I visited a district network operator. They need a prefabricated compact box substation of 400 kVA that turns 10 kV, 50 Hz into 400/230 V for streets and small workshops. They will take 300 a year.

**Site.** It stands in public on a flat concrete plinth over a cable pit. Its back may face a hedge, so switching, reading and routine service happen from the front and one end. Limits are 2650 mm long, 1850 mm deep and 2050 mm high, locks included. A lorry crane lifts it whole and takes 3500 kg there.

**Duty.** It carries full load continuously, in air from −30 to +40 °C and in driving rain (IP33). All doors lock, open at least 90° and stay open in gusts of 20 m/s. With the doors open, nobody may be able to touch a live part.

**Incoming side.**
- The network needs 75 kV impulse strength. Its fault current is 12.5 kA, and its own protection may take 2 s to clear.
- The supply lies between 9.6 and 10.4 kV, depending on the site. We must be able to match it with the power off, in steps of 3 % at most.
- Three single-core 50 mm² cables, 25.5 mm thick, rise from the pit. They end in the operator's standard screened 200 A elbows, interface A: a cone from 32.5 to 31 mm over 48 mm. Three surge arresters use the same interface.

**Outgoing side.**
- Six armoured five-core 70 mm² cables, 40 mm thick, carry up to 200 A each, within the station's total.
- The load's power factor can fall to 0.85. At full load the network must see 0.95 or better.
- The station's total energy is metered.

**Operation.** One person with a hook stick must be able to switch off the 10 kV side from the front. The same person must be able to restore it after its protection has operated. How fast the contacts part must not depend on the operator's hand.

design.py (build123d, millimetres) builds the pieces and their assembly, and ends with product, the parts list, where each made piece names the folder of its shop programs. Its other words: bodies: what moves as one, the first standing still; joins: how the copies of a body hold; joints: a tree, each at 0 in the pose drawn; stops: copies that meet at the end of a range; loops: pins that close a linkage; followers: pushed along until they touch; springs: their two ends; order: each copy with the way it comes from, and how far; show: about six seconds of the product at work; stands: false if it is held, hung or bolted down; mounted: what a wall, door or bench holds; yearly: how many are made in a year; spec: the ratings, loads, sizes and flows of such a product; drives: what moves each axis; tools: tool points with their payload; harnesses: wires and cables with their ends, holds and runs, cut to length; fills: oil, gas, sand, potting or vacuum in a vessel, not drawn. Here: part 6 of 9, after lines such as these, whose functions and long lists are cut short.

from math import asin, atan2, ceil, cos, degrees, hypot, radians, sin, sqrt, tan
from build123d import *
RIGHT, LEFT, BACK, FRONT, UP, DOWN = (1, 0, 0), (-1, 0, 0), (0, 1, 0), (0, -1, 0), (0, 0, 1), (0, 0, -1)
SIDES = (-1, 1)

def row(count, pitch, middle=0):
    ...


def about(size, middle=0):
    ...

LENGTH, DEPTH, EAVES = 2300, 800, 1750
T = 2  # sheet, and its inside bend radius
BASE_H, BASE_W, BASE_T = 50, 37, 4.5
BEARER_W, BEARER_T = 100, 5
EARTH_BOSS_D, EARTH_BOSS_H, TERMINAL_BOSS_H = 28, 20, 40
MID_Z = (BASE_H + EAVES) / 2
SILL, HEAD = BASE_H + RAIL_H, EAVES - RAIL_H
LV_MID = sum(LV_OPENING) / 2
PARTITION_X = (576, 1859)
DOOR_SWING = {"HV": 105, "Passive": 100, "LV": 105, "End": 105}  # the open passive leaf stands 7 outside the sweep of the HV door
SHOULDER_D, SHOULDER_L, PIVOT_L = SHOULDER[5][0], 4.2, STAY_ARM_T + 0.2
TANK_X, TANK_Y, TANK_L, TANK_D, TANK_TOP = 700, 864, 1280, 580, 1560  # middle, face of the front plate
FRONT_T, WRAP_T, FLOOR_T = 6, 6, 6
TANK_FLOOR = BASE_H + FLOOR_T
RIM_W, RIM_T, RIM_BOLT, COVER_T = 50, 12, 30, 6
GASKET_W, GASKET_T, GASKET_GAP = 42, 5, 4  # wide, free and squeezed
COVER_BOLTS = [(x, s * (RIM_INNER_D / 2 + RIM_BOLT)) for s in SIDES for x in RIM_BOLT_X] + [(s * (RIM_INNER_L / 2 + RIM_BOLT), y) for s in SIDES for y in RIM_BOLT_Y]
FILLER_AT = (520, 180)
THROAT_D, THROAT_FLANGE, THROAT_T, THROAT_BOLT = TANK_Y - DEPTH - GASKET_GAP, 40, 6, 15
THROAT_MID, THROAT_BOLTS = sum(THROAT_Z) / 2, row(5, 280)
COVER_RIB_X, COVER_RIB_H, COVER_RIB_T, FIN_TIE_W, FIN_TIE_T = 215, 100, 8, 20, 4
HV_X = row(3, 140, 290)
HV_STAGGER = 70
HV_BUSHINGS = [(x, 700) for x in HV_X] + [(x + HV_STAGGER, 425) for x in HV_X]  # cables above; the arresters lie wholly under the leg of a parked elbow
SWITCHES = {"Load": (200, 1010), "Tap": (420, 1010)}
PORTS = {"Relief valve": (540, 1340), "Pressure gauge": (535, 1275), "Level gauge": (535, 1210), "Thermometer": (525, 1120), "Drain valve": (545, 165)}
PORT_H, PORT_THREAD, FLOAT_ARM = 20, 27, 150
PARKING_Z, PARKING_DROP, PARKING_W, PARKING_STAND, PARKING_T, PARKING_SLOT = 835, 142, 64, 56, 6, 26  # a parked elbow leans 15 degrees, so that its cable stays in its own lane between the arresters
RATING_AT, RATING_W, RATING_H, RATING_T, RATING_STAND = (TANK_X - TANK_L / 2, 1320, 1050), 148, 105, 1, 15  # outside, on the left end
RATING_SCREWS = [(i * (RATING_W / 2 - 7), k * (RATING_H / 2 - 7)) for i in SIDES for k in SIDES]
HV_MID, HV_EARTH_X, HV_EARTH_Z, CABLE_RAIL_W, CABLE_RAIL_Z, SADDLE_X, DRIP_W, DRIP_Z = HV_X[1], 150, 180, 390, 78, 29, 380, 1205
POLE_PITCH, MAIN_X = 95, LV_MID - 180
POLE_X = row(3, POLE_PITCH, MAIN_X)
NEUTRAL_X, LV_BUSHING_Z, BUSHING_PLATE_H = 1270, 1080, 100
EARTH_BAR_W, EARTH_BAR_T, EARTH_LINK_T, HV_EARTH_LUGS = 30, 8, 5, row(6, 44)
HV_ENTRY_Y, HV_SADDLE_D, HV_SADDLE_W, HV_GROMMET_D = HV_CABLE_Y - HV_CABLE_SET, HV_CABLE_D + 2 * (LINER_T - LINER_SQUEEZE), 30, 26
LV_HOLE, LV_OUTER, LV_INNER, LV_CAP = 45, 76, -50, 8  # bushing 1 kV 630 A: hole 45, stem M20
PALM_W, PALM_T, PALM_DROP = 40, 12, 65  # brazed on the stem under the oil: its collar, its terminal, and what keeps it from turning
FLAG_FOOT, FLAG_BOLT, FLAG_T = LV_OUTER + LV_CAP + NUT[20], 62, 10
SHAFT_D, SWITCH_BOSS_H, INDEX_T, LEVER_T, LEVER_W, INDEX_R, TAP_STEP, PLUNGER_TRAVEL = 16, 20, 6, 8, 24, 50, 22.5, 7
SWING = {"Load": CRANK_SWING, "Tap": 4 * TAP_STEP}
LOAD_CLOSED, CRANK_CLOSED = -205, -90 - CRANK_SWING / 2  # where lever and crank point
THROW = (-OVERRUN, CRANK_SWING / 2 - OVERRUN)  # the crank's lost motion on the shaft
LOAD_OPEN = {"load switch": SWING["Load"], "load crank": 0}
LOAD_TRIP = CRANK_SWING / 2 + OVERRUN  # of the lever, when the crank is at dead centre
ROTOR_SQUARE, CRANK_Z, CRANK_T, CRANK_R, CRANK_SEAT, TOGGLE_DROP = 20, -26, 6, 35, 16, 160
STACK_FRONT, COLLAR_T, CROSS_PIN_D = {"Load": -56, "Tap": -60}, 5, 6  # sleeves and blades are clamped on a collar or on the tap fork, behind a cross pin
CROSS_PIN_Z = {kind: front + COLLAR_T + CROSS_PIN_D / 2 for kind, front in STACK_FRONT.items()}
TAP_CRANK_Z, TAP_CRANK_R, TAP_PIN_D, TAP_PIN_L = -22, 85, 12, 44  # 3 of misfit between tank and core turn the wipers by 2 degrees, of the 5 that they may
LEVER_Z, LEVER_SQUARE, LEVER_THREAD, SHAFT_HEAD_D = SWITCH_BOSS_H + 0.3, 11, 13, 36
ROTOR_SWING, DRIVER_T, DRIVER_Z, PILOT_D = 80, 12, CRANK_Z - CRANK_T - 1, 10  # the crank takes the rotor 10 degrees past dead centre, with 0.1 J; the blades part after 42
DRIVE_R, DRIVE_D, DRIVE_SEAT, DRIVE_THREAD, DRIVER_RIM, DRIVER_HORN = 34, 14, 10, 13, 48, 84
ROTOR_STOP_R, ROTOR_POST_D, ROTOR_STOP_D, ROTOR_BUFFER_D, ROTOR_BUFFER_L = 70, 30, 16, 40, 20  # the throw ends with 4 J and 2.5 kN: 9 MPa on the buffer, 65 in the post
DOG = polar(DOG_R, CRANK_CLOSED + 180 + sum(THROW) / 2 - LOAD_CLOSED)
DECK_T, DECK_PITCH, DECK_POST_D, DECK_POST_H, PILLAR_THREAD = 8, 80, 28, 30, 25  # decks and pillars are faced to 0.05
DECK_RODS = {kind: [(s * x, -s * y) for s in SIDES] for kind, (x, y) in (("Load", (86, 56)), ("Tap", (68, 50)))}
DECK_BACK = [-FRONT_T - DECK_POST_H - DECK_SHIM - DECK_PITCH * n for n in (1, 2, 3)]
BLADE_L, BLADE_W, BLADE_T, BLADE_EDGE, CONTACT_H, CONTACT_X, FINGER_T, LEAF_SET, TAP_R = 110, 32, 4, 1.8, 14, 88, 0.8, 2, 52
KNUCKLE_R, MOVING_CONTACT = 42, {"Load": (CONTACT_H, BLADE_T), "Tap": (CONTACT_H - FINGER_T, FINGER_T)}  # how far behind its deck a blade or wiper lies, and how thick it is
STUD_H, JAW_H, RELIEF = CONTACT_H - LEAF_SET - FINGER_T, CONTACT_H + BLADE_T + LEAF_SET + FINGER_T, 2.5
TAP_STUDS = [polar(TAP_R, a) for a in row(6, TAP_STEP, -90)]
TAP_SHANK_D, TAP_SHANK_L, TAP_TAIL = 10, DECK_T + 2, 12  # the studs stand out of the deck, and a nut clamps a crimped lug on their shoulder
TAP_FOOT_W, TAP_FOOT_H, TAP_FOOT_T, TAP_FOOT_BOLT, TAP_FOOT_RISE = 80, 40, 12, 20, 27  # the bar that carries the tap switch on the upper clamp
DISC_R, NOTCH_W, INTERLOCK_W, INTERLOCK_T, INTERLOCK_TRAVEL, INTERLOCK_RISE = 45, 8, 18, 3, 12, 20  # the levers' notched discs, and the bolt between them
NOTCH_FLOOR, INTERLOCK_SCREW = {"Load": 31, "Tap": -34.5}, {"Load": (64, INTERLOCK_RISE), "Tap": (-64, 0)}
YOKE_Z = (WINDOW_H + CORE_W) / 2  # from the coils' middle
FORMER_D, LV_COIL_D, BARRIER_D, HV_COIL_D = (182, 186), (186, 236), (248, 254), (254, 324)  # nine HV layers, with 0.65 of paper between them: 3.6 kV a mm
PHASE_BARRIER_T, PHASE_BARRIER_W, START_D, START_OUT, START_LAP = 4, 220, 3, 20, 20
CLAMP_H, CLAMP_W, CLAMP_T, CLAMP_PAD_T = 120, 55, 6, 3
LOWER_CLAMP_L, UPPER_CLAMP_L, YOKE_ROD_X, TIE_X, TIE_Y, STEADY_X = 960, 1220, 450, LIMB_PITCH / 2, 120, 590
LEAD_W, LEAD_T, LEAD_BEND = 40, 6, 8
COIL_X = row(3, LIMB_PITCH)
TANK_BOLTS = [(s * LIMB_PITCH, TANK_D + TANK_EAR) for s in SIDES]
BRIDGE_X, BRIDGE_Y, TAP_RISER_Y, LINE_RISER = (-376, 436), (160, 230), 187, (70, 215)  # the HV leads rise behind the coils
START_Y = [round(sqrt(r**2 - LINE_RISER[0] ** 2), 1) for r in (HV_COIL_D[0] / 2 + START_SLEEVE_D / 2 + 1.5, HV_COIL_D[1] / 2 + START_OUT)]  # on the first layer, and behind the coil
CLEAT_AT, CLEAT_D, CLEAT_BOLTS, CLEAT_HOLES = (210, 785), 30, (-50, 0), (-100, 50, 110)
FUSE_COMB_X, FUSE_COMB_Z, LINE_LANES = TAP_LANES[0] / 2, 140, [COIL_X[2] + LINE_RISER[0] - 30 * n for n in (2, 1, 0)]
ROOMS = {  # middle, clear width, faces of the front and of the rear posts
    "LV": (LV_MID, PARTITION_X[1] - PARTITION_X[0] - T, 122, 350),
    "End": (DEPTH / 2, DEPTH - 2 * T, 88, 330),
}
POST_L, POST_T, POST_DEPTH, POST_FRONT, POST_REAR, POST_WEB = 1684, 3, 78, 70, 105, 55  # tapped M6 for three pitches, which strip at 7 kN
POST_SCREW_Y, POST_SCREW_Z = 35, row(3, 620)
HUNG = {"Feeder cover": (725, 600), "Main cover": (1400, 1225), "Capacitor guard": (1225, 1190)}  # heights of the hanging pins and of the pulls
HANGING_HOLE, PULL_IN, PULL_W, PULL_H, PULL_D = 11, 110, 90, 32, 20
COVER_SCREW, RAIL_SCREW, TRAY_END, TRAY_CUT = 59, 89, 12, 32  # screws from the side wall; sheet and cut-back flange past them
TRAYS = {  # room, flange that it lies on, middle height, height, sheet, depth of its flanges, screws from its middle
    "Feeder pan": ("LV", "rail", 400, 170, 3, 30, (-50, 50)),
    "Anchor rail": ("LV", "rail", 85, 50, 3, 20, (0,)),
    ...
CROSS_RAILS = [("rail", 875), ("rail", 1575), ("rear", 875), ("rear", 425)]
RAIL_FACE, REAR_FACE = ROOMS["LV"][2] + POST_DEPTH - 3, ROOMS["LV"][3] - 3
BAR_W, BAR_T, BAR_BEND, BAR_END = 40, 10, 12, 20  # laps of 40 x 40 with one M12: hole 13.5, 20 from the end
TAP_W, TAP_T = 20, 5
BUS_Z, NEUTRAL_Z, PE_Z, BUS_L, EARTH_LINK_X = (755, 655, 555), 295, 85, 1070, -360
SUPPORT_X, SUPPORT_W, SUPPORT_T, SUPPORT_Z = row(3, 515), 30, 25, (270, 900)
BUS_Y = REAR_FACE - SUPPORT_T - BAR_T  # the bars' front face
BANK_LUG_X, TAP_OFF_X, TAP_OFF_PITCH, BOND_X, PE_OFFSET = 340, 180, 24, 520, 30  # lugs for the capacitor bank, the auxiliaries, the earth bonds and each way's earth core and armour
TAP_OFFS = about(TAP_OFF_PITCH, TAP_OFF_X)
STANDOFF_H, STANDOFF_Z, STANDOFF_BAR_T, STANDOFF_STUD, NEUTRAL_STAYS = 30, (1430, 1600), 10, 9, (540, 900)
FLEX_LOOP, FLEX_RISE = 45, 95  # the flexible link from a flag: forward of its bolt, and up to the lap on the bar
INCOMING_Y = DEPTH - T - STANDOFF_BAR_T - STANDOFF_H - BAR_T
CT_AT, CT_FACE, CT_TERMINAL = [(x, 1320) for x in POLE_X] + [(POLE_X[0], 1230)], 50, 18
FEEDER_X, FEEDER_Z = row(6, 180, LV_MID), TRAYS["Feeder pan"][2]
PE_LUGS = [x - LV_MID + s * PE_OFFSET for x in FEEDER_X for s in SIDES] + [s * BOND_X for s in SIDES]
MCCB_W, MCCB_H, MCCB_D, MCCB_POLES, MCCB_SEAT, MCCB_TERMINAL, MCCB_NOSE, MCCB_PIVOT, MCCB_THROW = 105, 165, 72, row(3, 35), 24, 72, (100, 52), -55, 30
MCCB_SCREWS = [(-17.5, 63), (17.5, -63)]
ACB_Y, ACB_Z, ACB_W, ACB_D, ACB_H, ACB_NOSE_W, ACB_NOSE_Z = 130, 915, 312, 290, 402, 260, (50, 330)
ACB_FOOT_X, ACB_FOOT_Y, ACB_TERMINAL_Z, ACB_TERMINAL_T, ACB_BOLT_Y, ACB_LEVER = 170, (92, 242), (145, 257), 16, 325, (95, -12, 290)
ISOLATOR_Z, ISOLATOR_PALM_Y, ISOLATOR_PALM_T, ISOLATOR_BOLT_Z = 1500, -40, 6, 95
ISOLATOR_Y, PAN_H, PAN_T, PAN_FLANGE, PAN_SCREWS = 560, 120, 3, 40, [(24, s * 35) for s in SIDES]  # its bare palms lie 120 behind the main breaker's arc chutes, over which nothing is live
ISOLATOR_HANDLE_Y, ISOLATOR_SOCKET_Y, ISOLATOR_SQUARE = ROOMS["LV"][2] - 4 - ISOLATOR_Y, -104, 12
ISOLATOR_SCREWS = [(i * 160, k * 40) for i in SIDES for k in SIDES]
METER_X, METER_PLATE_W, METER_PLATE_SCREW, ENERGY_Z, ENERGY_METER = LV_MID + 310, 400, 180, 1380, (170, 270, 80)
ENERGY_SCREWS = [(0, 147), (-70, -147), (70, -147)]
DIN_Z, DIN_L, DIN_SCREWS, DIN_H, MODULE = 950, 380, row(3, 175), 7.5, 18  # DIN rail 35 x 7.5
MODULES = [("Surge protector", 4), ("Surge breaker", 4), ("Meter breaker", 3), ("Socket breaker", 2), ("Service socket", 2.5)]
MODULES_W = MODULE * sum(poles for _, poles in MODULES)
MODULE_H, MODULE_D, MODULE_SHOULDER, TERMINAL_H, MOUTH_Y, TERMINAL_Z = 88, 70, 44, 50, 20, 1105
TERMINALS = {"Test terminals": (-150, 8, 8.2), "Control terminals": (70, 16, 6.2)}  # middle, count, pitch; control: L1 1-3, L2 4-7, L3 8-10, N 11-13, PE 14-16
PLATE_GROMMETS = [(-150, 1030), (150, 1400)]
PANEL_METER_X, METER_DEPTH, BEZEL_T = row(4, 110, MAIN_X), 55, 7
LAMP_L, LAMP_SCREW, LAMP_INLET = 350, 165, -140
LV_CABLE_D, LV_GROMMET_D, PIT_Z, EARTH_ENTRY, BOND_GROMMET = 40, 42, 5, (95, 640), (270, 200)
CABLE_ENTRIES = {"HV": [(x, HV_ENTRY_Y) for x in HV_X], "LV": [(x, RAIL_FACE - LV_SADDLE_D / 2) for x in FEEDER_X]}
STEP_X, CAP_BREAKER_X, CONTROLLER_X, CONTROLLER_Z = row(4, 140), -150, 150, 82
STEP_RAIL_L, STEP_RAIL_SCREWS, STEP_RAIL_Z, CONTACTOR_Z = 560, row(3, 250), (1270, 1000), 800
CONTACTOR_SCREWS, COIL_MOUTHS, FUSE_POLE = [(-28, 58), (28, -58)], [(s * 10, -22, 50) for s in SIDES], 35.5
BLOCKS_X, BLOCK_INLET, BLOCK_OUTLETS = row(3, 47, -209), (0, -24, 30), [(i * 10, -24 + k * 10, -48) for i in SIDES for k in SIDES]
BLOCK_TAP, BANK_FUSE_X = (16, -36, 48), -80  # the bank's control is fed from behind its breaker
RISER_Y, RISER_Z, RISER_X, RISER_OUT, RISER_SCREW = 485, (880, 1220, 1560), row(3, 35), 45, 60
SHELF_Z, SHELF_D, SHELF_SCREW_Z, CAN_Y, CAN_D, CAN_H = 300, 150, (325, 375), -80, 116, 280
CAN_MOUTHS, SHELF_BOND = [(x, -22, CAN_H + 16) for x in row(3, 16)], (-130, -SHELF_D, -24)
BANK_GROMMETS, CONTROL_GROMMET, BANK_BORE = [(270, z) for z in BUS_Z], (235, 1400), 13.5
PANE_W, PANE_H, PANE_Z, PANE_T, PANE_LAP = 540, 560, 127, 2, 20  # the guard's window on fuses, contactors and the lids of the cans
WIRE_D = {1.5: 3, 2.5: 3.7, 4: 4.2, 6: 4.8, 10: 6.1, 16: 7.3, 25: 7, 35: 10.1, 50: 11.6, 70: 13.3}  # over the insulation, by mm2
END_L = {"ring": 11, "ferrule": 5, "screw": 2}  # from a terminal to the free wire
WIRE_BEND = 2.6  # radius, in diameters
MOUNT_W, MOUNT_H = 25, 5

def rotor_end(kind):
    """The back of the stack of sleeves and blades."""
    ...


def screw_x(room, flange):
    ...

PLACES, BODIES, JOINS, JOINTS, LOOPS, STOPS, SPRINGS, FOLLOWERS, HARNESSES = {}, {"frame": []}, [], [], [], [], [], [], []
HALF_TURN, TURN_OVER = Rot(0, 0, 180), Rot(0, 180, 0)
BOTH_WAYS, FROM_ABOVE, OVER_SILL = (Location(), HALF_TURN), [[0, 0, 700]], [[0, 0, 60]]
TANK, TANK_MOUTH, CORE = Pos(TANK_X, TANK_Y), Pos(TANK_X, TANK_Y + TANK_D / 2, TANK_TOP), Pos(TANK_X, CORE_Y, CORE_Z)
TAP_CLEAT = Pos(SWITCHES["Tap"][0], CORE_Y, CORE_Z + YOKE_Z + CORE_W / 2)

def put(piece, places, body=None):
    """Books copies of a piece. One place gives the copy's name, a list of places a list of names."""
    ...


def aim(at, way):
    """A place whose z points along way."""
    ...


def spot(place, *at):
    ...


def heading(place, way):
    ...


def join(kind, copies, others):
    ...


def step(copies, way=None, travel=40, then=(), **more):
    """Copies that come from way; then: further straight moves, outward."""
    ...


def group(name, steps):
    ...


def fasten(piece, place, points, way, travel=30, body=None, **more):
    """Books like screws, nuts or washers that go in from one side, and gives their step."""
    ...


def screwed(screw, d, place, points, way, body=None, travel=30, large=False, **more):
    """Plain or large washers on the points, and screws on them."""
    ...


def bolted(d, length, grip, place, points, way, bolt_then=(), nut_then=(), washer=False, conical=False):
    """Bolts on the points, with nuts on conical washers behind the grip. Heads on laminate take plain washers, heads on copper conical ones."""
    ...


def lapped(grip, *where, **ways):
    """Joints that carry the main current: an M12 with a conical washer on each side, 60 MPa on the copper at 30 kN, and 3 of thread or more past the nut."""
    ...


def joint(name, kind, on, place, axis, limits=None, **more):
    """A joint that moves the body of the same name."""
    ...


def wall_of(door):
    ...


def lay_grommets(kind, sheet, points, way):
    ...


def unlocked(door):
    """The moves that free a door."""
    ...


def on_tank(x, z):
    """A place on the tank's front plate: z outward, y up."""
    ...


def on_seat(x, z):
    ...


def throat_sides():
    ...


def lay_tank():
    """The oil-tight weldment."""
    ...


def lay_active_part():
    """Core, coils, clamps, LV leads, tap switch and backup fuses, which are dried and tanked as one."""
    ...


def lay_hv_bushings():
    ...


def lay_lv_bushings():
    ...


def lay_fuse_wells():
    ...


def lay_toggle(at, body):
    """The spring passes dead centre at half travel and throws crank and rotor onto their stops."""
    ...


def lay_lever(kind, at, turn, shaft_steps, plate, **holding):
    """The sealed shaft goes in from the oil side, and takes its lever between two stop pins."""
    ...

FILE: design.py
def lay_load_drive(at):
    """Past dead centre the crank leaves the shaft's dog, takes the rotor and throws it home, however the lever is held.
    If the blades stick or the spring is broken, the dog drives on: the lever reaches its stop and frees the interlock only with the rotor 70 degrees open."""
    body, thrown, rotor = "load switch", "load crank", "load rotor"
    turn, cranked = at * Rot(0, 0, LOAD_CLOSED), at * Rot(0, 0, CRANK_CLOSED) * Pos(0, 0, CRANK_Z)
    shaft, dog = put("Load shaft", turn, body), put("Dog pin", turn * Pos(*DOG, CRANK_Z - CRANK_T + 0.5), body)
    crank, drive = put("Toggle crank", cranked, thrown), put("Drive pin", cranked * Pos(-DRIVE_R, 0, -CRANK_T), thrown)
    bar, pin = put("Load rotor bar", at, rotor), put("Cross pin", at * aim((-15, 0, CROSS_PIN_Z["Load"]), RIGHT), rotor)
    driver = put("Rotor driver", at * Pos(0, 0, DRIVER_Z) * Rot(0, 0, 90 - ROTOR_SWING / 2), rotor)
    collar = put("Rotor collar", at * Pos(0, 0, STACK_FRONT["Load"] + COLLAR_T), rotor)
    buffer = put("Rotor buffer", at * Pos(0, ROTOR_STOP_R, DRIVER_Z - (DRIVER_T + ROTOR_BUFFER_L) / 2))
    join("glue", buffer, "Rotor stop-1")
    join("glue", driver, bar)  # epoxy fills the play on the square
    for pair in ((dog, shaft), (pin, bar)):
        join("press", *pair)
    steps = lay_lever("Load", at, turn, [step(shaft), step(dog, BACK)], "Stop plate-1", after={thrown: 0}, holds_by=["O-ring-3", "Switch boss-1"])
    joint(thrown, "hinge", body, cranked * Pos(0, 0, -CRANK_T / 2), UP, THROW, after={body: LOAD_TRIP})
    STOPS.extend({"joint": thrown, "at": limit, "between": [crank, dog]} for limit in THROW)
    steps += [group(thrown, [step(crank), step(drive, BACK), fasten("Lock nut M8", cranked, [(-DRIVE_R, 0, 0)], UP, body=thrown)]), step("@" + thrown, BACK), *lay_toggle(at, thrown), step(buffer, BACK)]
    joint(rotor, "hinge", "frame", at * Pos(0, 0, DECK_BACK[0] + DECK_T / 2), UP, (0, ROTOR_SWING), holds_by=["Contact finger-1", "Switch blade-1"])
    FOLLOWERS.append({"joint": rotor, "between": [driver, drive], "pushed": True})
    return steps + [group(rotor, [step(bar), step(pin, RIGHT), step(driver, FRONT), step(collar, BACK, 260)]), step("@" + rotor, BACK)]


def lay_tap_drive():
    """The lever and its crank, on the front plate of the empty tank."""
    body, at = "tap switch", on_tank(*SWITCHES["Tap"])
    turn = at * Rot(0, 0, -90)
    shaft, crank, pin = put("Switch shaft", turn, body), put("Tap crank", turn * Pos(0, 0, TAP_CRANK_Z), body), put("Tap crank pin", turn * Pos(TAP_CRANK_R, 0, TAP_CRANK_Z), body)
    join("weld", [shaft, pin], crank)  # TIG
    shaft_steps = [step(shaft), step(crank, BACK), step(pin, BACK)]
    return lay_lever("Tap", at, turn, shaft_steps, "Index plate-1", after={**LOAD_OPEN, "interlock": INTERLOCK_TRAVEL, "tap plunger": PLUNGER_TRAVEL}, holds_by=["Plunger knob-1", "Index plate-1"])


def lay_load_deck(at):
    """at lies on the deck's back. Each contact is a pair of fingers, knuckle to knuckle."""
    jaws, shim = [at * turn * Pos(-CONTACT_X, 0, -CONTACT_H - BLADE_T / 2) for turn in BOTH_WAYS], BLADE_T / 2 + LEAF_SET
    stack = [("Contact post", Pos(0, 0, shim + FINGER_T)), ("Contact finger", Rot(180, 0, 0) * Pos(0, 0, -shim)), ("Contact shim", Pos(0, 0, -shim)), ("Contact finger", Pos(0, 0, -shim))]
    return [
        step(put("Load deck", at)),
        *[step(put(piece, [jaw * place for jaw in jaws]), BACK) for piece, place in stack],
        *bolted(8, 45, DECK_T + JAW_H, at, [(s * CONTACT_X, 0, DECK_T) for s in SIDES], UP),
        step(put("Switch blade", at * Pos(0, 0, -CONTACT_H), "load rotor"), UP, 100),
    ]


def lay_tap_deck(at, piece):
    seats = [(*stud, 0) for stud in TAP_STUDS]
    deck, studs = put(piece, at), fasten("Tap stud", at, seats, DOWN)
    join("glue", studs["put"], deck)  # epoxy
    return [step(deck), studs, fasten("Combi nut M6", at * Pos(0, 0, TAP_SHANK_L), seats, UP)]


def lay_decks(kind):
    """The three decks of a rotary switch under oil, on the bar of its rotor."""
    load, at, end, (seat, thick) = kind == "Load", on_tank(*SWITCHES[kind]), rotor_end(kind), MOVING_CONTACT[kind]
    rotor, rods, steps = f"{kind.lower()} rotor", [(*rod, 0) for rod in DECK_RODS[kind]], []
    for n, z in enumerate(DECK_BACK):
        deck, name = at * Pos(0, 0, z), f"{kind.lower()} deck {n + 1}"
        sleeve, front = ("rotor", z + DECK_PITCH - seat - thick) if n else ("thrust", STACK_FRONT[kind])
        steps.append(step(put(f"{kind} {sleeve} sleeve", at * Pos(0, 0, front), rotor), BACK, 250))
        if load or n:
            steps.append(fasten("Deck pillar", deck * Pos(0, 0, DECK_PITCH), rods, DOWN, 260))
        if not load and n == 1:
            steps.append(fasten("Deck nut", deck * Pos(0, 0, DECK_PITCH + DECK_T), rods, UP))
        steps += [group(name, lay_load_deck(deck) if load else lay_tap_deck(deck, "Tap carrier" if n == 1 else "Tap deck")), step("@" + name, BACK, 200)]
        if not load:
            steps.append(step(put("Tap wiper", deck * Pos(0, 0, -seat) * Rot(0, 0, -90), rotor), BACK, 200))
    return steps + [
        fasten("Deck bolt", at * Pos(0, 0, DECK_BACK[-1]), rods, DOWN, 65, then=FROM_ABOVE),
        fasten("Rotor washer", at, [(0, 0, end)], DOWN, body=rotor),
        fasten("Combi bolt M10x25", at, [(0, 0, end - 2.5)], DOWN, body=rotor),
    ]


def lay_load_switch():
    at = on_tank(*SWITCHES["Load"])
    return [*lay_load_drive(at), fasten("Deck shims", at, [(*rod, -FRONT_T - DECK_POST_H) for rod in DECK_RODS["Load"]], DOWN), *lay_decks("Load")]


def lay_tap_switch():
    """Built on the bench and bolted to the upper clamp, where its 18 leads are made off in full view. It goes into the tank, and comes out, with the core."""
    rotor, turn, foot = "tap rotor", on_tank(*SWITCHES["Tap"]) * Rot(0, 0, -90), PLACES["Tap foot"][0]
    bar, pin = put("Tap rotor bar", turn, rotor), put("Cross pin", turn * aim((-15, 0, CROSS_PIN_Z["Tap"]), RIGHT), rotor)
    fork = put("Tap fork", turn * Pos(0, 0, STACK_FRONT["Tap"] + COLLAR_T), rotor)
    join("press", pin, bar)
    joint(rotor, "hinge", "frame", turn * Pos(0, 0, DECK_BACK[0] + DECK_T / 2), UP, about(SWING["Tap"]), holds_by=["Tap wiper-1", "Tap stud-3"])
    FOLLOWERS.append({"joint": rotor, "between": [fork, "Tap crank pin-1"], "pushed": True})
    return [
        group("tap decks", [step(bar), step(pin, heading(turn, RIGHT)), step(fork, BACK, 250), *lay_decks("Tap")]), step("@tap decks", UP, 150),
        fasten("Washer bolt M8x20", foot, [(s * TAP_FOOT_BOLT, -DECK_T, TAP_FOOT_RISE) for s in SIDES], FRONT),
    ]


def lay_interlock():
    """Taps are changed only with the load switch open, and it closes only on a tap."""
    faces = {kind: on_tank(*at) * Pos(0, 0, SWITCH_BOSS_H) for kind, at in SWITCHES.items()}
    bolt = put("Interlock bolt", faces["Load"], "interlock")
    washers = put("Interlock washer", [face * Pos(*INTERLOCK_SCREW[kind], INTERLOCK_T) for kind, face in faces.items()])  # 20 N each: the bolt slides at about 10 N
    screws = put("Shoulder screw", [face * Pos(*INTERLOCK_SCREW[kind], SHOULDER_L) for kind, face in faces.items()])
    joint("interlock", "slide", "frame", faces["Load"] * Pos(*INTERLOCK_SCREW["Load"], INTERLOCK_T / 2), LEFT, (0, INTERLOCK_TRAVEL), after=LOAD_OPEN, holds_by=[washers[0], bolt])
    STOPS.extend({"joint": "interlock", "at": limit, "between": [bolt, screws[0]]} for limit in (0, INTERLOCK_TRAVEL))
    return [step(bolt, FRONT), step(washers, FRONT), step(screws, FRONT)]


def lay_transformer():
    """The tank with all that is in and on it."""
    cleat, rating = on_tank(*CLEAT_AT) * Pos(0, 0, -FRONT_T - DECK_POST_H - CLEAT_D), aim(RATING_AT, LEFT) * Pos(0, 0, RATING_STAND)
    steps = [*lay_tank(), step(put("Lead cleat", cleat), BACK), *screwed("Bolt M10x45", 10, cleat, [(x, 0, 0) for x in CLEAT_BOLTS], DOWN, travel=50)]
    steps += [*lay_hv_bushings(), *lay_lv_bushings(), *lay_tap_drive()]  # the HV bushings get their leads in the empty tank
    steps.append(fasten("Steady shims", CORE, [(i * STEADY_X, k * TIE_Y, YOKE_Z - CLAMP_H / 2) for i in SIDES for k in SIDES], UP))
    steps += [group("active part", lay_active_part()), step("@active part", UP, TANK_TOP)]
    for k in SIDES:
        steps.append(fasten("Combi bolt M12x40", CORE, [(i * STEADY_X, k * TIE_Y, YOKE_Z - CLAMP_H / 2 + CLAMP_T) for i in SIDES], UP, 45, then=[[0, k * 40, 0]]))
    for x in (*POLE_X, NEUTRAL_X):
        steps += lapped(PALM_T + LEAD_T, on_tank(x, LV_BUSHING_Z), [(0, -PALM_DROP, LV_INNER - PALM_T - LEAD_T)], DOWN, nut_then=[[POLE_PITCH / 2, 0, 0], [0, 0, 25], [0, 75, 0]])
    comb = put("Fuse comb", TAP_CLEAT * Pos(FUSE_COMB_X, 0))
    join("glue", comb, "Tap cleat-1")
    steps += [*lay_load_switch(), *lay_interlock(), step(comb, UP, 60), *lay_fuse_wells()]
    steps += [step(put("Rating plate", rating), LEFT), fasten("Screw M4x8", rating, [(*at, RATING_T) for at in RATING_SCREWS], UP)]
    plunger = on_tank(*SWITCHES["Tap"]) * Pos(0, -INDEX_R, LEVER_Z + LEVER_T)
    unit = [put("Plunger sleeve", plunger, "tap switch"), put("Plunger knob", plunger, "tap plunger")]
    joint("tap plunger", "slide", "tap switch", plunger, UP, (0, PLUNGER_TRAVEL), holds_by=unit)
    steps.append(step(unit, FRONT))
    earth, pad = on_tank(HV_MID, HV_EARTH_Z) * Pos(0, 0, EARTH_BOSS_H), put("Drip pad", on_tank(HV_MID, DRIP_Z))
    join("glue", pad, "Drip tray-1")
    steps += [step(pad, UP, 20), step(put("HV earth bar", earth), FRONT), fasten("Combi bolt M12x25", earth, [(s * HV_EARTH_X, 0, EARTH_BAR_T) for s in SIDES], UP)]
    steps.append(fasten("Combi bolt M8x12", earth, [(x, 0, EARTH_BAR_T) for x in HV_EARTH_LUGS], UP))
    for piece, at in PORTS.items():
        seat = on_tank(*at) * Pos(0, 0, PORT_H)
        unit = [put(piece, seat)]
        if piece == "Drain valve":
            unit.append(put("Drain lever", seat, "drain"))
            joint("drain", "hinge", "frame", seat * Pos(0, 20, 35), BACK, (0, 90), holds_by=unit)
        steps.append(step(unit, FRONT, FLOAT_ARM + 40))

    lid = TANK_MOUTH * Pos(0, 0, GASKET_GAP)
    cover, filler = put("Tank cover", lid), put("Port boss", lid * Pos(*FILLER_AT, COVER_T))
    ribs = put("Cover rib", [lid * Pos(s * COVER_RIB_X, 0, COVER_T) for s in SIDES])
    join("weld", [filler, *ribs], cover)
    steps += [step(put("Cover gasket", TANK_MOUTH * Pos(0, 0, GASKET_GAP / 2)), UP), group("cover", [step(cover), step([filler, *ribs], UP)]), step("@cover", UP, 130)]
    steps += [fasten("Combi bolt M10x22", lid, [(*at, COVER_T) for at in COVER_BOLTS], UP), fasten("Filler plug", lid, [(*FILLER_AT, COVER_T + PORT_H)], UP)]

    seal = put("Throat seal", TANK * Pos(0, -THROAT_D, THROAT_MID))
    join("glue", seal, [f"Throat angle-{n}" for n in (1, 2, 3, 4)])
    steps.append(step(seal, FRONT))
    return [group("transformer", steps), step("@transformer", BACK, 200)] + [
        fasten(f"Washer bolt M8x{25 if n % 2 else 20}", side, [(x, DEPTH - T - THROAT_T * (n % 2) - TANK_Y, THROAT_BOLT) for x in THROAT_BOLTS], FRONT, 100, then=[[0, 0, 250]] * (n == 2))
        for n, side in enumerate(throat_sides())
    ] + [
        fasten("Combi bolt M12x30", TANK, [(*at, TANK_FLOOR) for at in TANK_BOLTS], UP, 35),
        fasten("Combi nut M12", TANK, [(*at, BASE_H - BEARER_T) for at in TANK_BOLTS], DOWN, 22, then=[[0, 130, 0]]),
    ]


def lay_hv_room():
    seats, parking = [on_seat(*at) for at in HV_BUSHINGS], on_tank(HV_MID + HV_STAGGER, PARKING_Z) * Pos(0, 0, EARTH_BOSS_H)
    plugs, bails = [put("Elbow" if n < 3 else "Arrester", seat) for n, seat in enumerate(seats)], put("Bail", seats)
    for n, (plug, bail) in enumerate(zip(plugs, bails), 1):
        join("press", plug, f"HV bushing-{n}")
        join("snap", bail, f"Bail ring-{n}")
    rail = aim((0, HV_ENTRY_Y + HV_SADDLE_D / 2, CABLE_RAIL_Z), FRONT)
    liners, saddles = put("HV cable liner", [Pos(*at, CABLE_RAIL_Z) for at in CABLE_ENTRIES["HV"]]), fasten("Cable saddle", rail, [(x, 0, 0) for x in HV_X], UP, 40, then=OVER_SILL)
    for pair in zip(liners, saddles["put"]):
        join("clamp", *pair)
    return [
        step(plugs, FRONT, 60), step(bails, FRONT, 190),
        step(put("Parking stand", parking), FRONT), fasten("Combi bolt M12x25", parking, [(x - HV_MID, 0, PARKING_T) for x in HV_X[::2]], UP),
        step(liners, in_place="wound"), saddles, fasten("Screw M6x12", rail, [(x + s * SADDLE_X, 0, 6) for x in HV_X for s in SIDES], UP),
    ]


def on_posts(room, flange, z, t=0):
    """The middle of the face of a sheet that lies on a pair of posts."""
    middle, _, front, rear = ROOMS[room]
    return wall_of(room) * Pos(middle, {"cover": front, "rail": front + POST_DEPTH, "rear": rear}[flange] - t, z)


def tray_face(name):
    room, flange, z, _, t, *_ = TRAYS[name]
    return on_posts(room, flange, z, t)


def lay_tray(name, at=None, pane=None):
    room, flange, middle, high, t, _, screws = TRAYS[name]
    at, x = at or tray_face(name), screw_x(room, flange)
    sheet, fitted, aside = put(name, at), [], []
    if pane:
        glazing = put(pane, at * Pos(0, t, PANE_Z))
        join("glue", glazing, sheet)  # structural acrylic tape
        fitted.append(step(glazing, heading(at, BACK)))
    if name in HUNG:
        pin_z, pull_z = (z - middle for z in HUNG[name])
        pulls = put("Cover pull", [at * Pos(s * (x + TRAY_END - PULL_IN), 0, pull_z) for s in SIDES])
        join("snap", pulls, sheet)
        aside = [fasten("Hanging pin", at, [(s * x, t, pin_z) for s in SIDES], FRONT), group(name.lower(), [step(sheet), *fitted, step(pulls, heading(at, FRONT))])]
        sheet = "@" + name.lower()
    return [*aside, step(sheet, heading(at, FRONT), 40, OVER_SILL * (middle - high / 2 < SILL)), fasten("Screw M6x12", at, [(s * x, 0, z) for s in SIDES for z in screws], FRONT)]


def post_places(room, turn):
    return [(piece, on_posts(room, flange, MID_Z) * turn * Pos(-ROOMS[room][1] / 2, 0)) for piece, flange in (("Rear post", "rear"), ("Front post", "cover"))]


def lay_welded_rack():
    """What stands on the outer walls is welded to them."""
    bars = put("Standoff bar", [Pos(MAIN_X, DEPTH - T, z) for z in STANDOFF_Z])
    brackets = put("Neutral bracket", [Pos(NEUTRAL_X, DEPTH - T, z) for z in NEUTRAL_STAYS])
    join("weld", bars, "Rear header-1")
    join("weld", brackets, "Right throat post-1")
    steps = [step(bars + brackets, FRONT)]
    for turn, wall, way in ((Location(), "Louvre panel-1", BACK), (TURN_OVER, "Rear panel-1", FRONT)):
        posts = [put(*post) for post in post_places("End", turn)]
        join("weld", posts, wall)  # plug welds
        steps.append(step(posts, way, 50))
    return steps


def lay_posts():
    left, right = (x - T / 2 for x in PARTITION_X)
    steps = [
        lay_grommets("Earth", "HV partition-1", [(left, *BOND_GROMMET)], RIGHT), lay_grommets("LV", "End partition-1", [(right, *at) for at in (CONTROL_GROMMET, BOND_GROMMET)], RIGHT),
        lay_grommets("Bank", "End partition-1", [(right, *at) for at in BANK_GROMMETS], RIGHT),
        fasten("Riser cleat", Pos(right + T, RISER_Y), [(0, 0, z) for z in RISER_Z], RIGHT),
        fasten("Screw M6x16", Pos(right, RISER_Y), [(0, s * RISER_SCREW, z) for z in RISER_Z for s in SIDES], LEFT),
    ]
    for piece, at in post_places("LV", Location()) + post_places("LV", TURN_OVER):
        steps += [step(put(piece, at), heading(at, RIGHT)), fasten("Screw M6x12", at, [(-T, POST_SCREW_Y, z) for z in POST_SCREW_Z], LEFT)]
    earth = on_posts("LV", "rear", PE_Z)
    steps += [step(put("LV earth bar", earth), FRONT), fasten("Screw M6x12", earth, [(s * screw_x("LV", "rear"), -EARTH_BAR_T, 0) for s in SIDES], FRONT)]
    return steps


def lay_cross_rails():
    return [s for flange, z in CROSS_RAILS[::-1] for s in lay_tray("Cross rail", on_posts("LV", flange, z, TRAYS["Cross rail"][4]))]


def lay_mccb(at, name):
    """A moulded-case breaker, switched on."""
    pivot = at * Pos(0, MCCB_PIVOT)
    unit = [put("Breaker case", at), put("Breaker toggle", pivot * Rot(-MCCB_THROW / 2, 0, 0), name)]
    joint(name, "hinge", "frame", pivot, RIGHT, (0, MCCB_THROW), holds_by=unit)
    return [step(unit, heading(at, FRONT)), fasten("Screw M4x35", at, [(u, -30, v) for u, v in MCCB_SCREWS], FRONT, 90)]


def mccb_terminals(at, s, bar=0):
    return fasten(f"Combi bolt M8x{16 if bar else 12}", at, [(x, -MCCB_SEAT - bar, s * MCCB_TERMINAL) for x in MCCB_POLES], FRONT, 70)


def lay_din_rail(piece, at, screws, devices):
    rail = put(piece, at)
    steps = [step(rail, heading(at, FRONT)), fasten("Tapping screw 4.8x13", at, [(x, -1, 0) for x in screws], FRONT)]
    clipped = [put(device, at * Pos(x, -DIN_H)) for device, x in devices]
    join("snap", clipped, rail)
    return steps + [step(device, heading(at, FRONT)) for device in clipped]

def lay_incomer():
    """From the bushings through isolator and main breaker to the droppers."""
    acb, isolator = Pos(MAIN_X, ACB_Y, ACB_Z), Pos(MAIN_X, ISOLATOR_Y, ISOLATOR_Z)
    poles, between, sideways = row(3, POLE_PITCH), [[POLE_PITCH / 2, 0, 0]], [[400, 0, 0]]
    breaker = [put("Main breaker", acb), put("Charging lever", acb * Pos(*ACB_LEVER), "charging lever")]
    joint("charging lever", "hinge", "frame", acb * Pos(*ACB_LEVER), LEFT, (0, 70), after={**unlocked("Passive"), "Passive door": DOOR_SWING["Passive"]}, holds_by=list(breaker))
    breaker += put("Breaker terminal", [acb * Pos(x, ACB_BOLT_Y, z) for x in poles for z in ACB_TERMINAL_Z])
    breaker += [put(piece, acb * Pos(x, -25, 240)) for piece, x in (("Off button", -12), ("On button", 32))]
    switch = [put("Isolator", isolator), put("Isolator hub", isolator, "isolator")]
    joint("isolator", "hinge", "frame", isolator * Pos(0, -85), FRONT, (0, 90), holds_by=switch)
    flags = [Pos(x, TANK_Y - FLAG_FOOT - FLAG_BOLT, LV_BUSHING_Z) * (TURN_OVER if x == NEUTRAL_X else Location()) for x in (*POLE_X, NEUTRAL_X)]
    laps = [(x, 0, LV_BUSHING_Z + FLEX_RISE) for x in POLE_X] + [(NEUTRAL_X, 0, LV_BUSHING_Z - FLEX_RISE)]
    stays, pan = [(x, 0, z) for x in POLE_X for z in STANDOFF_Z] + [(NEUTRAL_X, 0, z) for z in NEUTRAL_STAYS], Pos(LV_MID, ISOLATOR_Y, ISOLATOR_Z)
    steps = [
        fasten("Standoff", Pos(0, DEPTH - T - STANDOFF_BAR_T), stays, FRONT),
        step(put("Neutral dropper", Pos(0, INCOMING_Y) * Pos(*laps[-1])), FRONT, 60),
        step(put("Isolator pan", pan), UP), *[fasten("Screw M6x12", pan, [(s * (ROOMS["LV"][1] / 2 + T), *at) for at in PAN_SCREWS], (s, 0, 0)) for s in SIDES],
        step(switch, FRONT), fasten("Screw M6x12", isolator, [(u, -6, v) for u, v in ISOLATOR_SCREWS], FRONT),
    ]
    for n, x in enumerate(POLE_X):
        bar = [step(put("Incoming bar", Pos(x, INCOMING_Y, LV_BUSHING_Z + FLEX_RISE)))]
        for at in (Pos(x, INCOMING_Y, z) for pole, z in CT_AT if pole == x):
            bar += [step(put("Current transformer", at), DOWN, 280), fasten("Screw M4x16", at, [(0, -16, 28)], FRONT)]
        steps += [group(f"incoming bar {n + 1}", bar), step(f"@incoming bar {n + 1}", FRONT)]
    steps += [
        step(put("Flexible link", flags), FRONT),
        *[s for flag in flags for s in lapped(FLAG_T + BAR_T, flag, [(0, 0, -FLAG_T / 2)], DOWN, nut_then=between)],
        *lapped(2 * BAR_T, Pos(0, INCOMING_Y - BAR_T), laps, FRONT, nut_then=[[-45, 0, 0]]),
        fasten("Combi bolt M8x20", Pos(0, INCOMING_Y), stays, FRONT, then=between),
        *lapped(BAR_T + ISOLATOR_PALM_T, isolator, [(x, ISOLATOR_PALM_Y - BAR_T, ISOLATOR_BOLT_Z) for x in poles], FRONT, nut_then=between),
        *lay_cross_rails(),
    ]
    lower, upper = (z + s * ACB_TERMINAL_T / 2 for z, s in zip(ACB_TERMINAL_Z, SIDES))
    return steps + [
        step(put("Breaker bar", [acb * Pos(x, ACB_BOLT_Y, upper) for x in poles]), DOWN, 60),
        step(breaker, FRONT, 500),
        *bolted(10, 25, 8, acb, [(s * ACB_FOOT_X, y, 5) for s in SIDES for y in ACB_FOOT_Y], UP, nut_then=[[0, 40, 0], [0, 0, -110]]),
        step([put(f"Dropper L{n + 1}", acb * Pos(x, ACB_BOLT_Y, lower)) for n, x in enumerate(poles)], RIGHT, 400, [[0, 80, 0], [0, 0, 384]]),
        *lapped(BAR_T + ACB_TERMINAL_T, acb, [(x, ACB_BOLT_Y, lower - BAR_T) for x in poles], DOWN, sideways, sideways),
        *lapped(BAR_T + ACB_TERMINAL_T, acb, [(x, ACB_BOLT_Y, upper - ACB_TERMINAL_T) for x in poles], DOWN, sideways, sideways),
        *lapped(BAR_T + ISOLATOR_PALM_T, isolator, [(x, ISOLATOR_PALM_Y, -ISOLATOR_BOLT_Z) for x in poles], FRONT, nut_then=between),
    ]


def lay_feeders():
    """Busbars, neutral and earth bars, and the six outgoing ways."""
    bus, earth = Pos(LV_MID, BUS_Y), on_posts("LV", "rear", PE_Z)
    ways = [x - LV_MID for x in FEEDER_X]
    steps = [
        fasten("Combi bolt M8x12", earth, [(x, -EARTH_BAR_T, 0) for x in PE_LUGS], FRONT, then=OVER_SILL), fasten("Combi bolt M6x16", earth, [(x, -EARTH_BAR_T, 0) for x in TAP_OFFS], FRONT, then=OVER_SILL),
        step(put("Busbar support", [Pos(LV_MID + x, REAR_FACE) for x in SUPPORT_X]), FRONT, then=[[20, 0, 0]]),
        fasten("Combi bolt M8x40", bus, [(x, BAR_T, z) for x in SUPPORT_X for _, z in CROSS_RAILS[2:]], FRONT, 42, then=[[20, 0, 0]]),
        fasten("Combi nut M8", bus, [(x, BAR_T + SUPPORT_T + 3, z) for x in SUPPORT_X for _, z in CROSS_RAILS[2:]], BACK, 14, then=[[0, 60, 0]]),
        step(put("Earth link", bus * Pos(EARTH_LINK_X, BAR_T, NEUTRAL_Z)), FRONT, then=OVER_SILL),
        *bolted(10, 30, EARTH_BAR_T + EARTH_LINK_T, earth, [(EARTH_LINK_X, -EARTH_BAR_T - EARTH_LINK_T, 0)], FRONT, OVER_SILL, nut_then=[[0, 60, 0]], conical=True),
        step([put(f"Busbar L{n + 1}", bus * Pos(0, 0, z)) for n, z in enumerate(BUS_Z)] + [put("Neutral bar", bus * Pos(0, 0, NEUTRAL_Z))], FRONT),
        *bolted(8, 45, BAR_T + SUPPORT_T, bus, [(x, 0, z) for x in SUPPORT_X for z in (*BUS_Z, NEUTRAL_Z)], FRONT, nut_then=[[0, 60, 0]]),
        *lapped(2 * BAR_T, bus, [(x - LV_MID, 0, z) for x, z in zip((*POLE_X, NEUTRAL_X), (*BUS_Z, NEUTRAL_Z))], FRONT, nut_then=[[0, 0, -45]]),
        *bolted(10, 30, BAR_T + EARTH_LINK_T, bus, [(EARTH_LINK_X, 0, NEUTRAL_Z)], FRONT, nut_then=[[0, 0, 45]], conical=True),
        fasten("Combi bolt M8x16", bus, [(x, 0, NEUTRAL_Z) for x in ways], FRONT),
        fasten("Combi bolt M10x22", bus, [(BANK_LUG_X, 0, z) for z in BUS_Z], FRONT), fasten("Combi bolt M6x16", bus, [(x, 0, NEUTRAL_Z) for x in TAP_OFFS], FRONT),
        step(put("Busbar fuse", [bus * Pos(TAP_OFF_X, 0, z) for z in BUS_Z]), FRONT),
        *lay_tray("Feeder pan"), *lay_tray("Anchor rail"),
    ]
    for n, x in enumerate(FEEDER_X):
        at, taps = Pos(x, RAIL_FACE, FEEDER_Z), [(x + pole, BUS_Y, z) for pole, z in zip(MCCB_POLES, BUS_Z)]
        steps += [*lay_mccb(at, f"feeder {n + 1}"), step([put(f"Feeder bar L{k + 1}", Pos(*tap)) for k, tap in enumerate(taps)], FRONT, 60)]
        steps += [fasten("Combi bolt M8x16", Pos(0, -TAP_T), taps, FRONT), mccb_terminals(at, 1, TAP_T), mccb_terminals(at, -1)]
    return steps


def lay_metering():
    plate, heights = Pos(METER_X, RAIL_FACE - T), [z for _, z in CROSS_RAILS[:2]]
    meter, lamp, devices, x = plate * Pos(0, 0, ENERGY_Z), tray_face("Instrument strip") * Pos(METER_X - LV_MID, 0), [], -MODULES_W / 2
    for device, poles in MODULES:
        devices.append((device, x + poles * MODULE / 2))
        x += poles * MODULE
    steps = [
        step(put("Meter plate", plate * Pos(0, 0, heights[0])), FRONT), fasten("Screw M6x12", plate, [(s * METER_PLATE_SCREW, 0, z) for s in SIDES for z in heights], FRONT),
        step(put("Energy meter", meter), FRONT), fasten("Tapping screw 4.8x13", meter, [(u, -4, v) for u, v in ENERGY_SCREWS], FRONT),
        *lay_din_rail("Meter rail", plate * Pos(0, 0, DIN_Z), DIN_SCREWS, devices),
        *lay_din_rail("Meter rail", plate * Pos(0, 0, TERMINAL_Z), DIN_SCREWS, [(piece, middle) for piece, (middle, *_) in TERMINALS.items()]),
        lay_grommets("LV", "Meter plate-1", [(METER_X + u, RAIL_FACE, z) for u, z in PLATE_GROMMETS], FRONT),
        *lay_tray("Instrument strip"), step(put("Lamp", lamp), FRONT), fasten("Tapping screw 4.2x9.5", lamp, [(s * LAMP_SCREW, -3, 0) for s in SIDES], FRONT),
    ]
    meters = [put("Ammeter" if n else "Voltmeter", tray_face("Instrument strip") * Pos(x - LV_MID, 0)) for n, x in enumerate(PANEL_METER_X)]
    join("snap", meters, "Instrument strip-1")
    return steps + [step(meters, FRONT, 70)]


def lay_capacitor_bank():
    shelf, plate, breaker = on_posts("End", "rear", SHELF_Z), on_posts("End", "rear", 0, TRAYS["Step plate"][4]), tray_face("Breaker pan") * Pos(CAP_BREAKER_X, 0)
    cans = [(x, CAN_Y, 0) for x in STEP_X]
    return [
        step(put("Capacitor shelf", shelf), UP),
        fasten("Screw M6x12", shelf, [(s * screw_x("End", "rear"), -3, z - SHELF_Z) for s in SIDES for z in SHELF_SCREW_Z], FRONT),
        fasten("Capacitor", shelf, cans, UP), fasten("Nut M12", shelf * Pos(0, 0, -3), cans, DOWN, 40, then=[[400, 0, 0]]),
        *bolted(8, 20, 3, shelf, [SHELF_BOND], FRONT, nut_then=[[0, 0, -40], [200, 0, 0]]),
        *lay_tray("Step plate"),
        *lay_din_rail("Step rail", plate * Pos(0, 0, STEP_RAIL_Z[0]), STEP_RAIL_SCREWS, [*[("Distribution block", x) for x in BLOCKS_X], ("Bank control fuse", BANK_FUSE_X)]),
        *lay_din_rail("Step rail", plate * Pos(0, 0, STEP_RAIL_Z[1]), STEP_RAIL_SCREWS, [("Step fuse", x) for x in STEP_X]),
        step(put("Contactor", [plate * Pos(x, 0, CONTACTOR_Z) for x in STEP_X]), RIGHT),
        fasten("Tapping screw 4.8x13", plate, [(x + u, -6, CONTACTOR_Z + v) for x in STEP_X for u, v in CONTACTOR_SCREWS], FRONT),
        *lay_tray("Breaker pan"), *lay_mccb(breaker, "capacitor breaker"), mccb_terminals(breaker, 1), mccb_terminals(breaker, -1),
    ]


def lay_controller():
    controller = put("Controller", tray_face("Controller panel") * Pos(CONTROLLER_X, 0, CONTROLLER_Z))
    join("snap", controller, "Controller panel-1")
    return [*lay_tray("Controller panel"), step(controller, RIGHT, 70)]


def lay_feeder_clamps():
    liners = put("LV cable liner", [Pos(*at, TRAYS["Anchor rail"][2]) for at in CABLE_ENTRIES["LV"]])
    saddles = fasten("Armour clamp", tray_face("Anchor rail"), [(x - LV_MID, 0, 0) for x in FEEDER_X], FRONT, 50, then=OVER_SILL)
    for pair in zip(liners, saddles["put"]):
        join("clamp", *pair)
    return [step(liners, in_place="wound"), saddles]


def lay_covers():
    switch = PLACES["Isolator"][0]
    hub = switch * Pos(0, ISOLATOR_HANDLE_Y)
    return [
        step(put("Isolator shaft", switch, "isolator"), FRONT), fasten("Set screw", switch, [(22, ISOLATOR_SOCKET_Y - 12, 0)], RIGHT, body="isolator"),
        *lay_tray("Feeder cover"), *lay_tray("Main cover"), *lay_tray("Capacitor guard", pane="Guard pane"),
        step(put("Isolator handle", hub, "isolator"), FRONT), fasten("Set screw", hub, [(22, -12, 0)], RIGHT, body="isolator"),
    ]


# ---------------------------------------------------------------- wiring


def end(on, by, at, out, **more):
    """at is one terminal, or several by their numbers."""
    if isinstance(at, dict):
        more["pins"] = {str(number): list(pin) for number, pin in at.items()}
        at = [round(sum(parts) / len(at), 1) for parts in zip(*at.values())]
    return {"on": on, "by": by, "at": list(at), "out": list(out), **more}


def numbered(points):
    return dict(enumerate(points, 1))


def copy_at(piece, at):
    """The copy of a piece that stands nearest to a point."""
    return f"{piece}-{1 + min(range(len(PLACES[piece])), key=lambda n: (PLACES[piece][n].position - Vector(at)).length)}"


def lug(stud, d, at, out, axis, **more):
    """Crimped ring lugs on the nearest copy of a bolt or stud."""
    lugs = end(stud, f"ring M{d}", at, out, row=list(axis), **more)
    return {**lugs, "on": copy_at(stud, lugs["at"])}


def ferrules(piece, place, mouths, out, only=None):
    """On a unit's screw terminals; mouths and out are in the unit's frame."""
    pins = {number: spot(place, *mouth) for number, mouth in numbered(mouths).items() if not only or number in only}
    return end(copy_at(piece, spot(place, 0, 0, 0)), "ferrule", pins, heading(place, out))


def cleated(piece, at, along):
    return {"by": copy_at(piece, at), "at": list(at), "along": list(along)}


def breakout(at, along):
    return {"at": list(at), "along": list(along)}


def tie(on, at, normal, along, d, then=()):
    """Sticks a mount on a face, and ties a bundle d across to it."""
    mount = put("Tie mount", Plane(at, x_dir=along, z_dir=normal).location)
    join("glue", mount, on)
    ORDER.append(step(mount, normal, 10, then))
    return {"tie": mount, "at": list(Vector(at) + Vector(normal) * (MOUNT_H + d / 2)), "along": list(along)}


def stretch(start, points, finish, d):
    """The cut length from one end or hold to the next, and the corners between them. A wire lies half its thickness above the face under its lug."""
    corners = [Vector(p) for p in (start["at"], *points, finish["at"])]
    for stop, own, next_to in ((start, 0, 1), (finish, -1, -2)):
        kind = stop.get("by", "tie").split()[0]
        if kind in END_L:
            corners[own] += Vector(stop["out"]) * END_L[kind]
        if kind == "ring":
            axis = Vector(stop["row"])
            corners[own] += axis * d / 2
            if points:
                corners[next_to] += axis * axis.dot(corners[own] - corners[next_to])
    legs = [b - a for a, b in zip(corners, corners[1:])]
    turns = [radians(a.get_angle(b)) for a, b in zip(legs, legs[1:])]
    length = sum(leg.length for leg in legs) - WIRE_BEND * d * sum(2 * tan(turn / 2) - turn for turn in turns)
    return [round(length), *[[round(v, 1) for v in corner] for corner in corners[1:-1]]]


def harness(name, stops, runs, wires, cover=None, after=None, **more):
    """Wires that are bent by hand. stops: ends and holds by name; a run lists names and the points between them; a wire is net, from, to, mm2, kind, amps."""
    laid, d = [], WIRE_D[max(wire[3] for wire in wires)]
    for run in runs:
        named, via = [n for n, item in enumerate(run) if isinstance(item, str)], []
        for a, b in zip(named, named[1:]):
            via += [run[a], *stretch(stops[run[a]], run[a + 1:b], stops[run[b]], d)]
        laid.append({"via": via + [run[-1]], "dressed": run[0] != "pit", **({"cover": cover} if cover else {})})
    ends = {key: stop for key, stop in stops.items() if "out" in stop or stop.get("by") == "strip"}
    HARNESSES.append({
        "name": name, "after": after or ORDER[-1]["put"][0], "ends": ends, "holds": {key: stop for key, stop in stops.items() if key not in ends}, "runs": laid,
        "wires": [[net, a, b, f"{mm2} mm2 {kind}", amps] for net, a, b, mm2, kind, amps in wires], **more,
    })


def lead(name, net, mm2, kind, amps, way, **more):
    """A single wire. Its way is an end, points and holds, and the other end."""
    stops = {f"hold {n}" if 0 < n < len(way) - 1 else "b" if n else "a": item for n, item in enumerate(way) if isinstance(item, dict)}
    names = iter(stops)
    harness(name, stops, [[next(names) if isinstance(item, dict) else item for item in way]], [(net, "a.1", "b.1", mm2, kind, amps)], **more)


def oil_lead(name, net, mm2, amps, way, after="@fuse carrier 3"):
    lead(name, net, mm2, "PTFE brown", amps, way, cover="brown sleeve", after=after)


def lead_out(phase, s, z):
    """On the start lead (s = 1) of an HV winding, or on its last turn."""
    x = LINE_RISER[0]
    piece, y = ("Start lead", START_Y[1] + START_D / 2) if s > 0 else ("HV winding", sqrt((HV_COIL_D[1] / 2) ** 2 - x**2))
    return end(f"{piece}-{phase + 1}", "weld", spot(CORE, COIL_X[phase] + s * x, y, z), BACK)
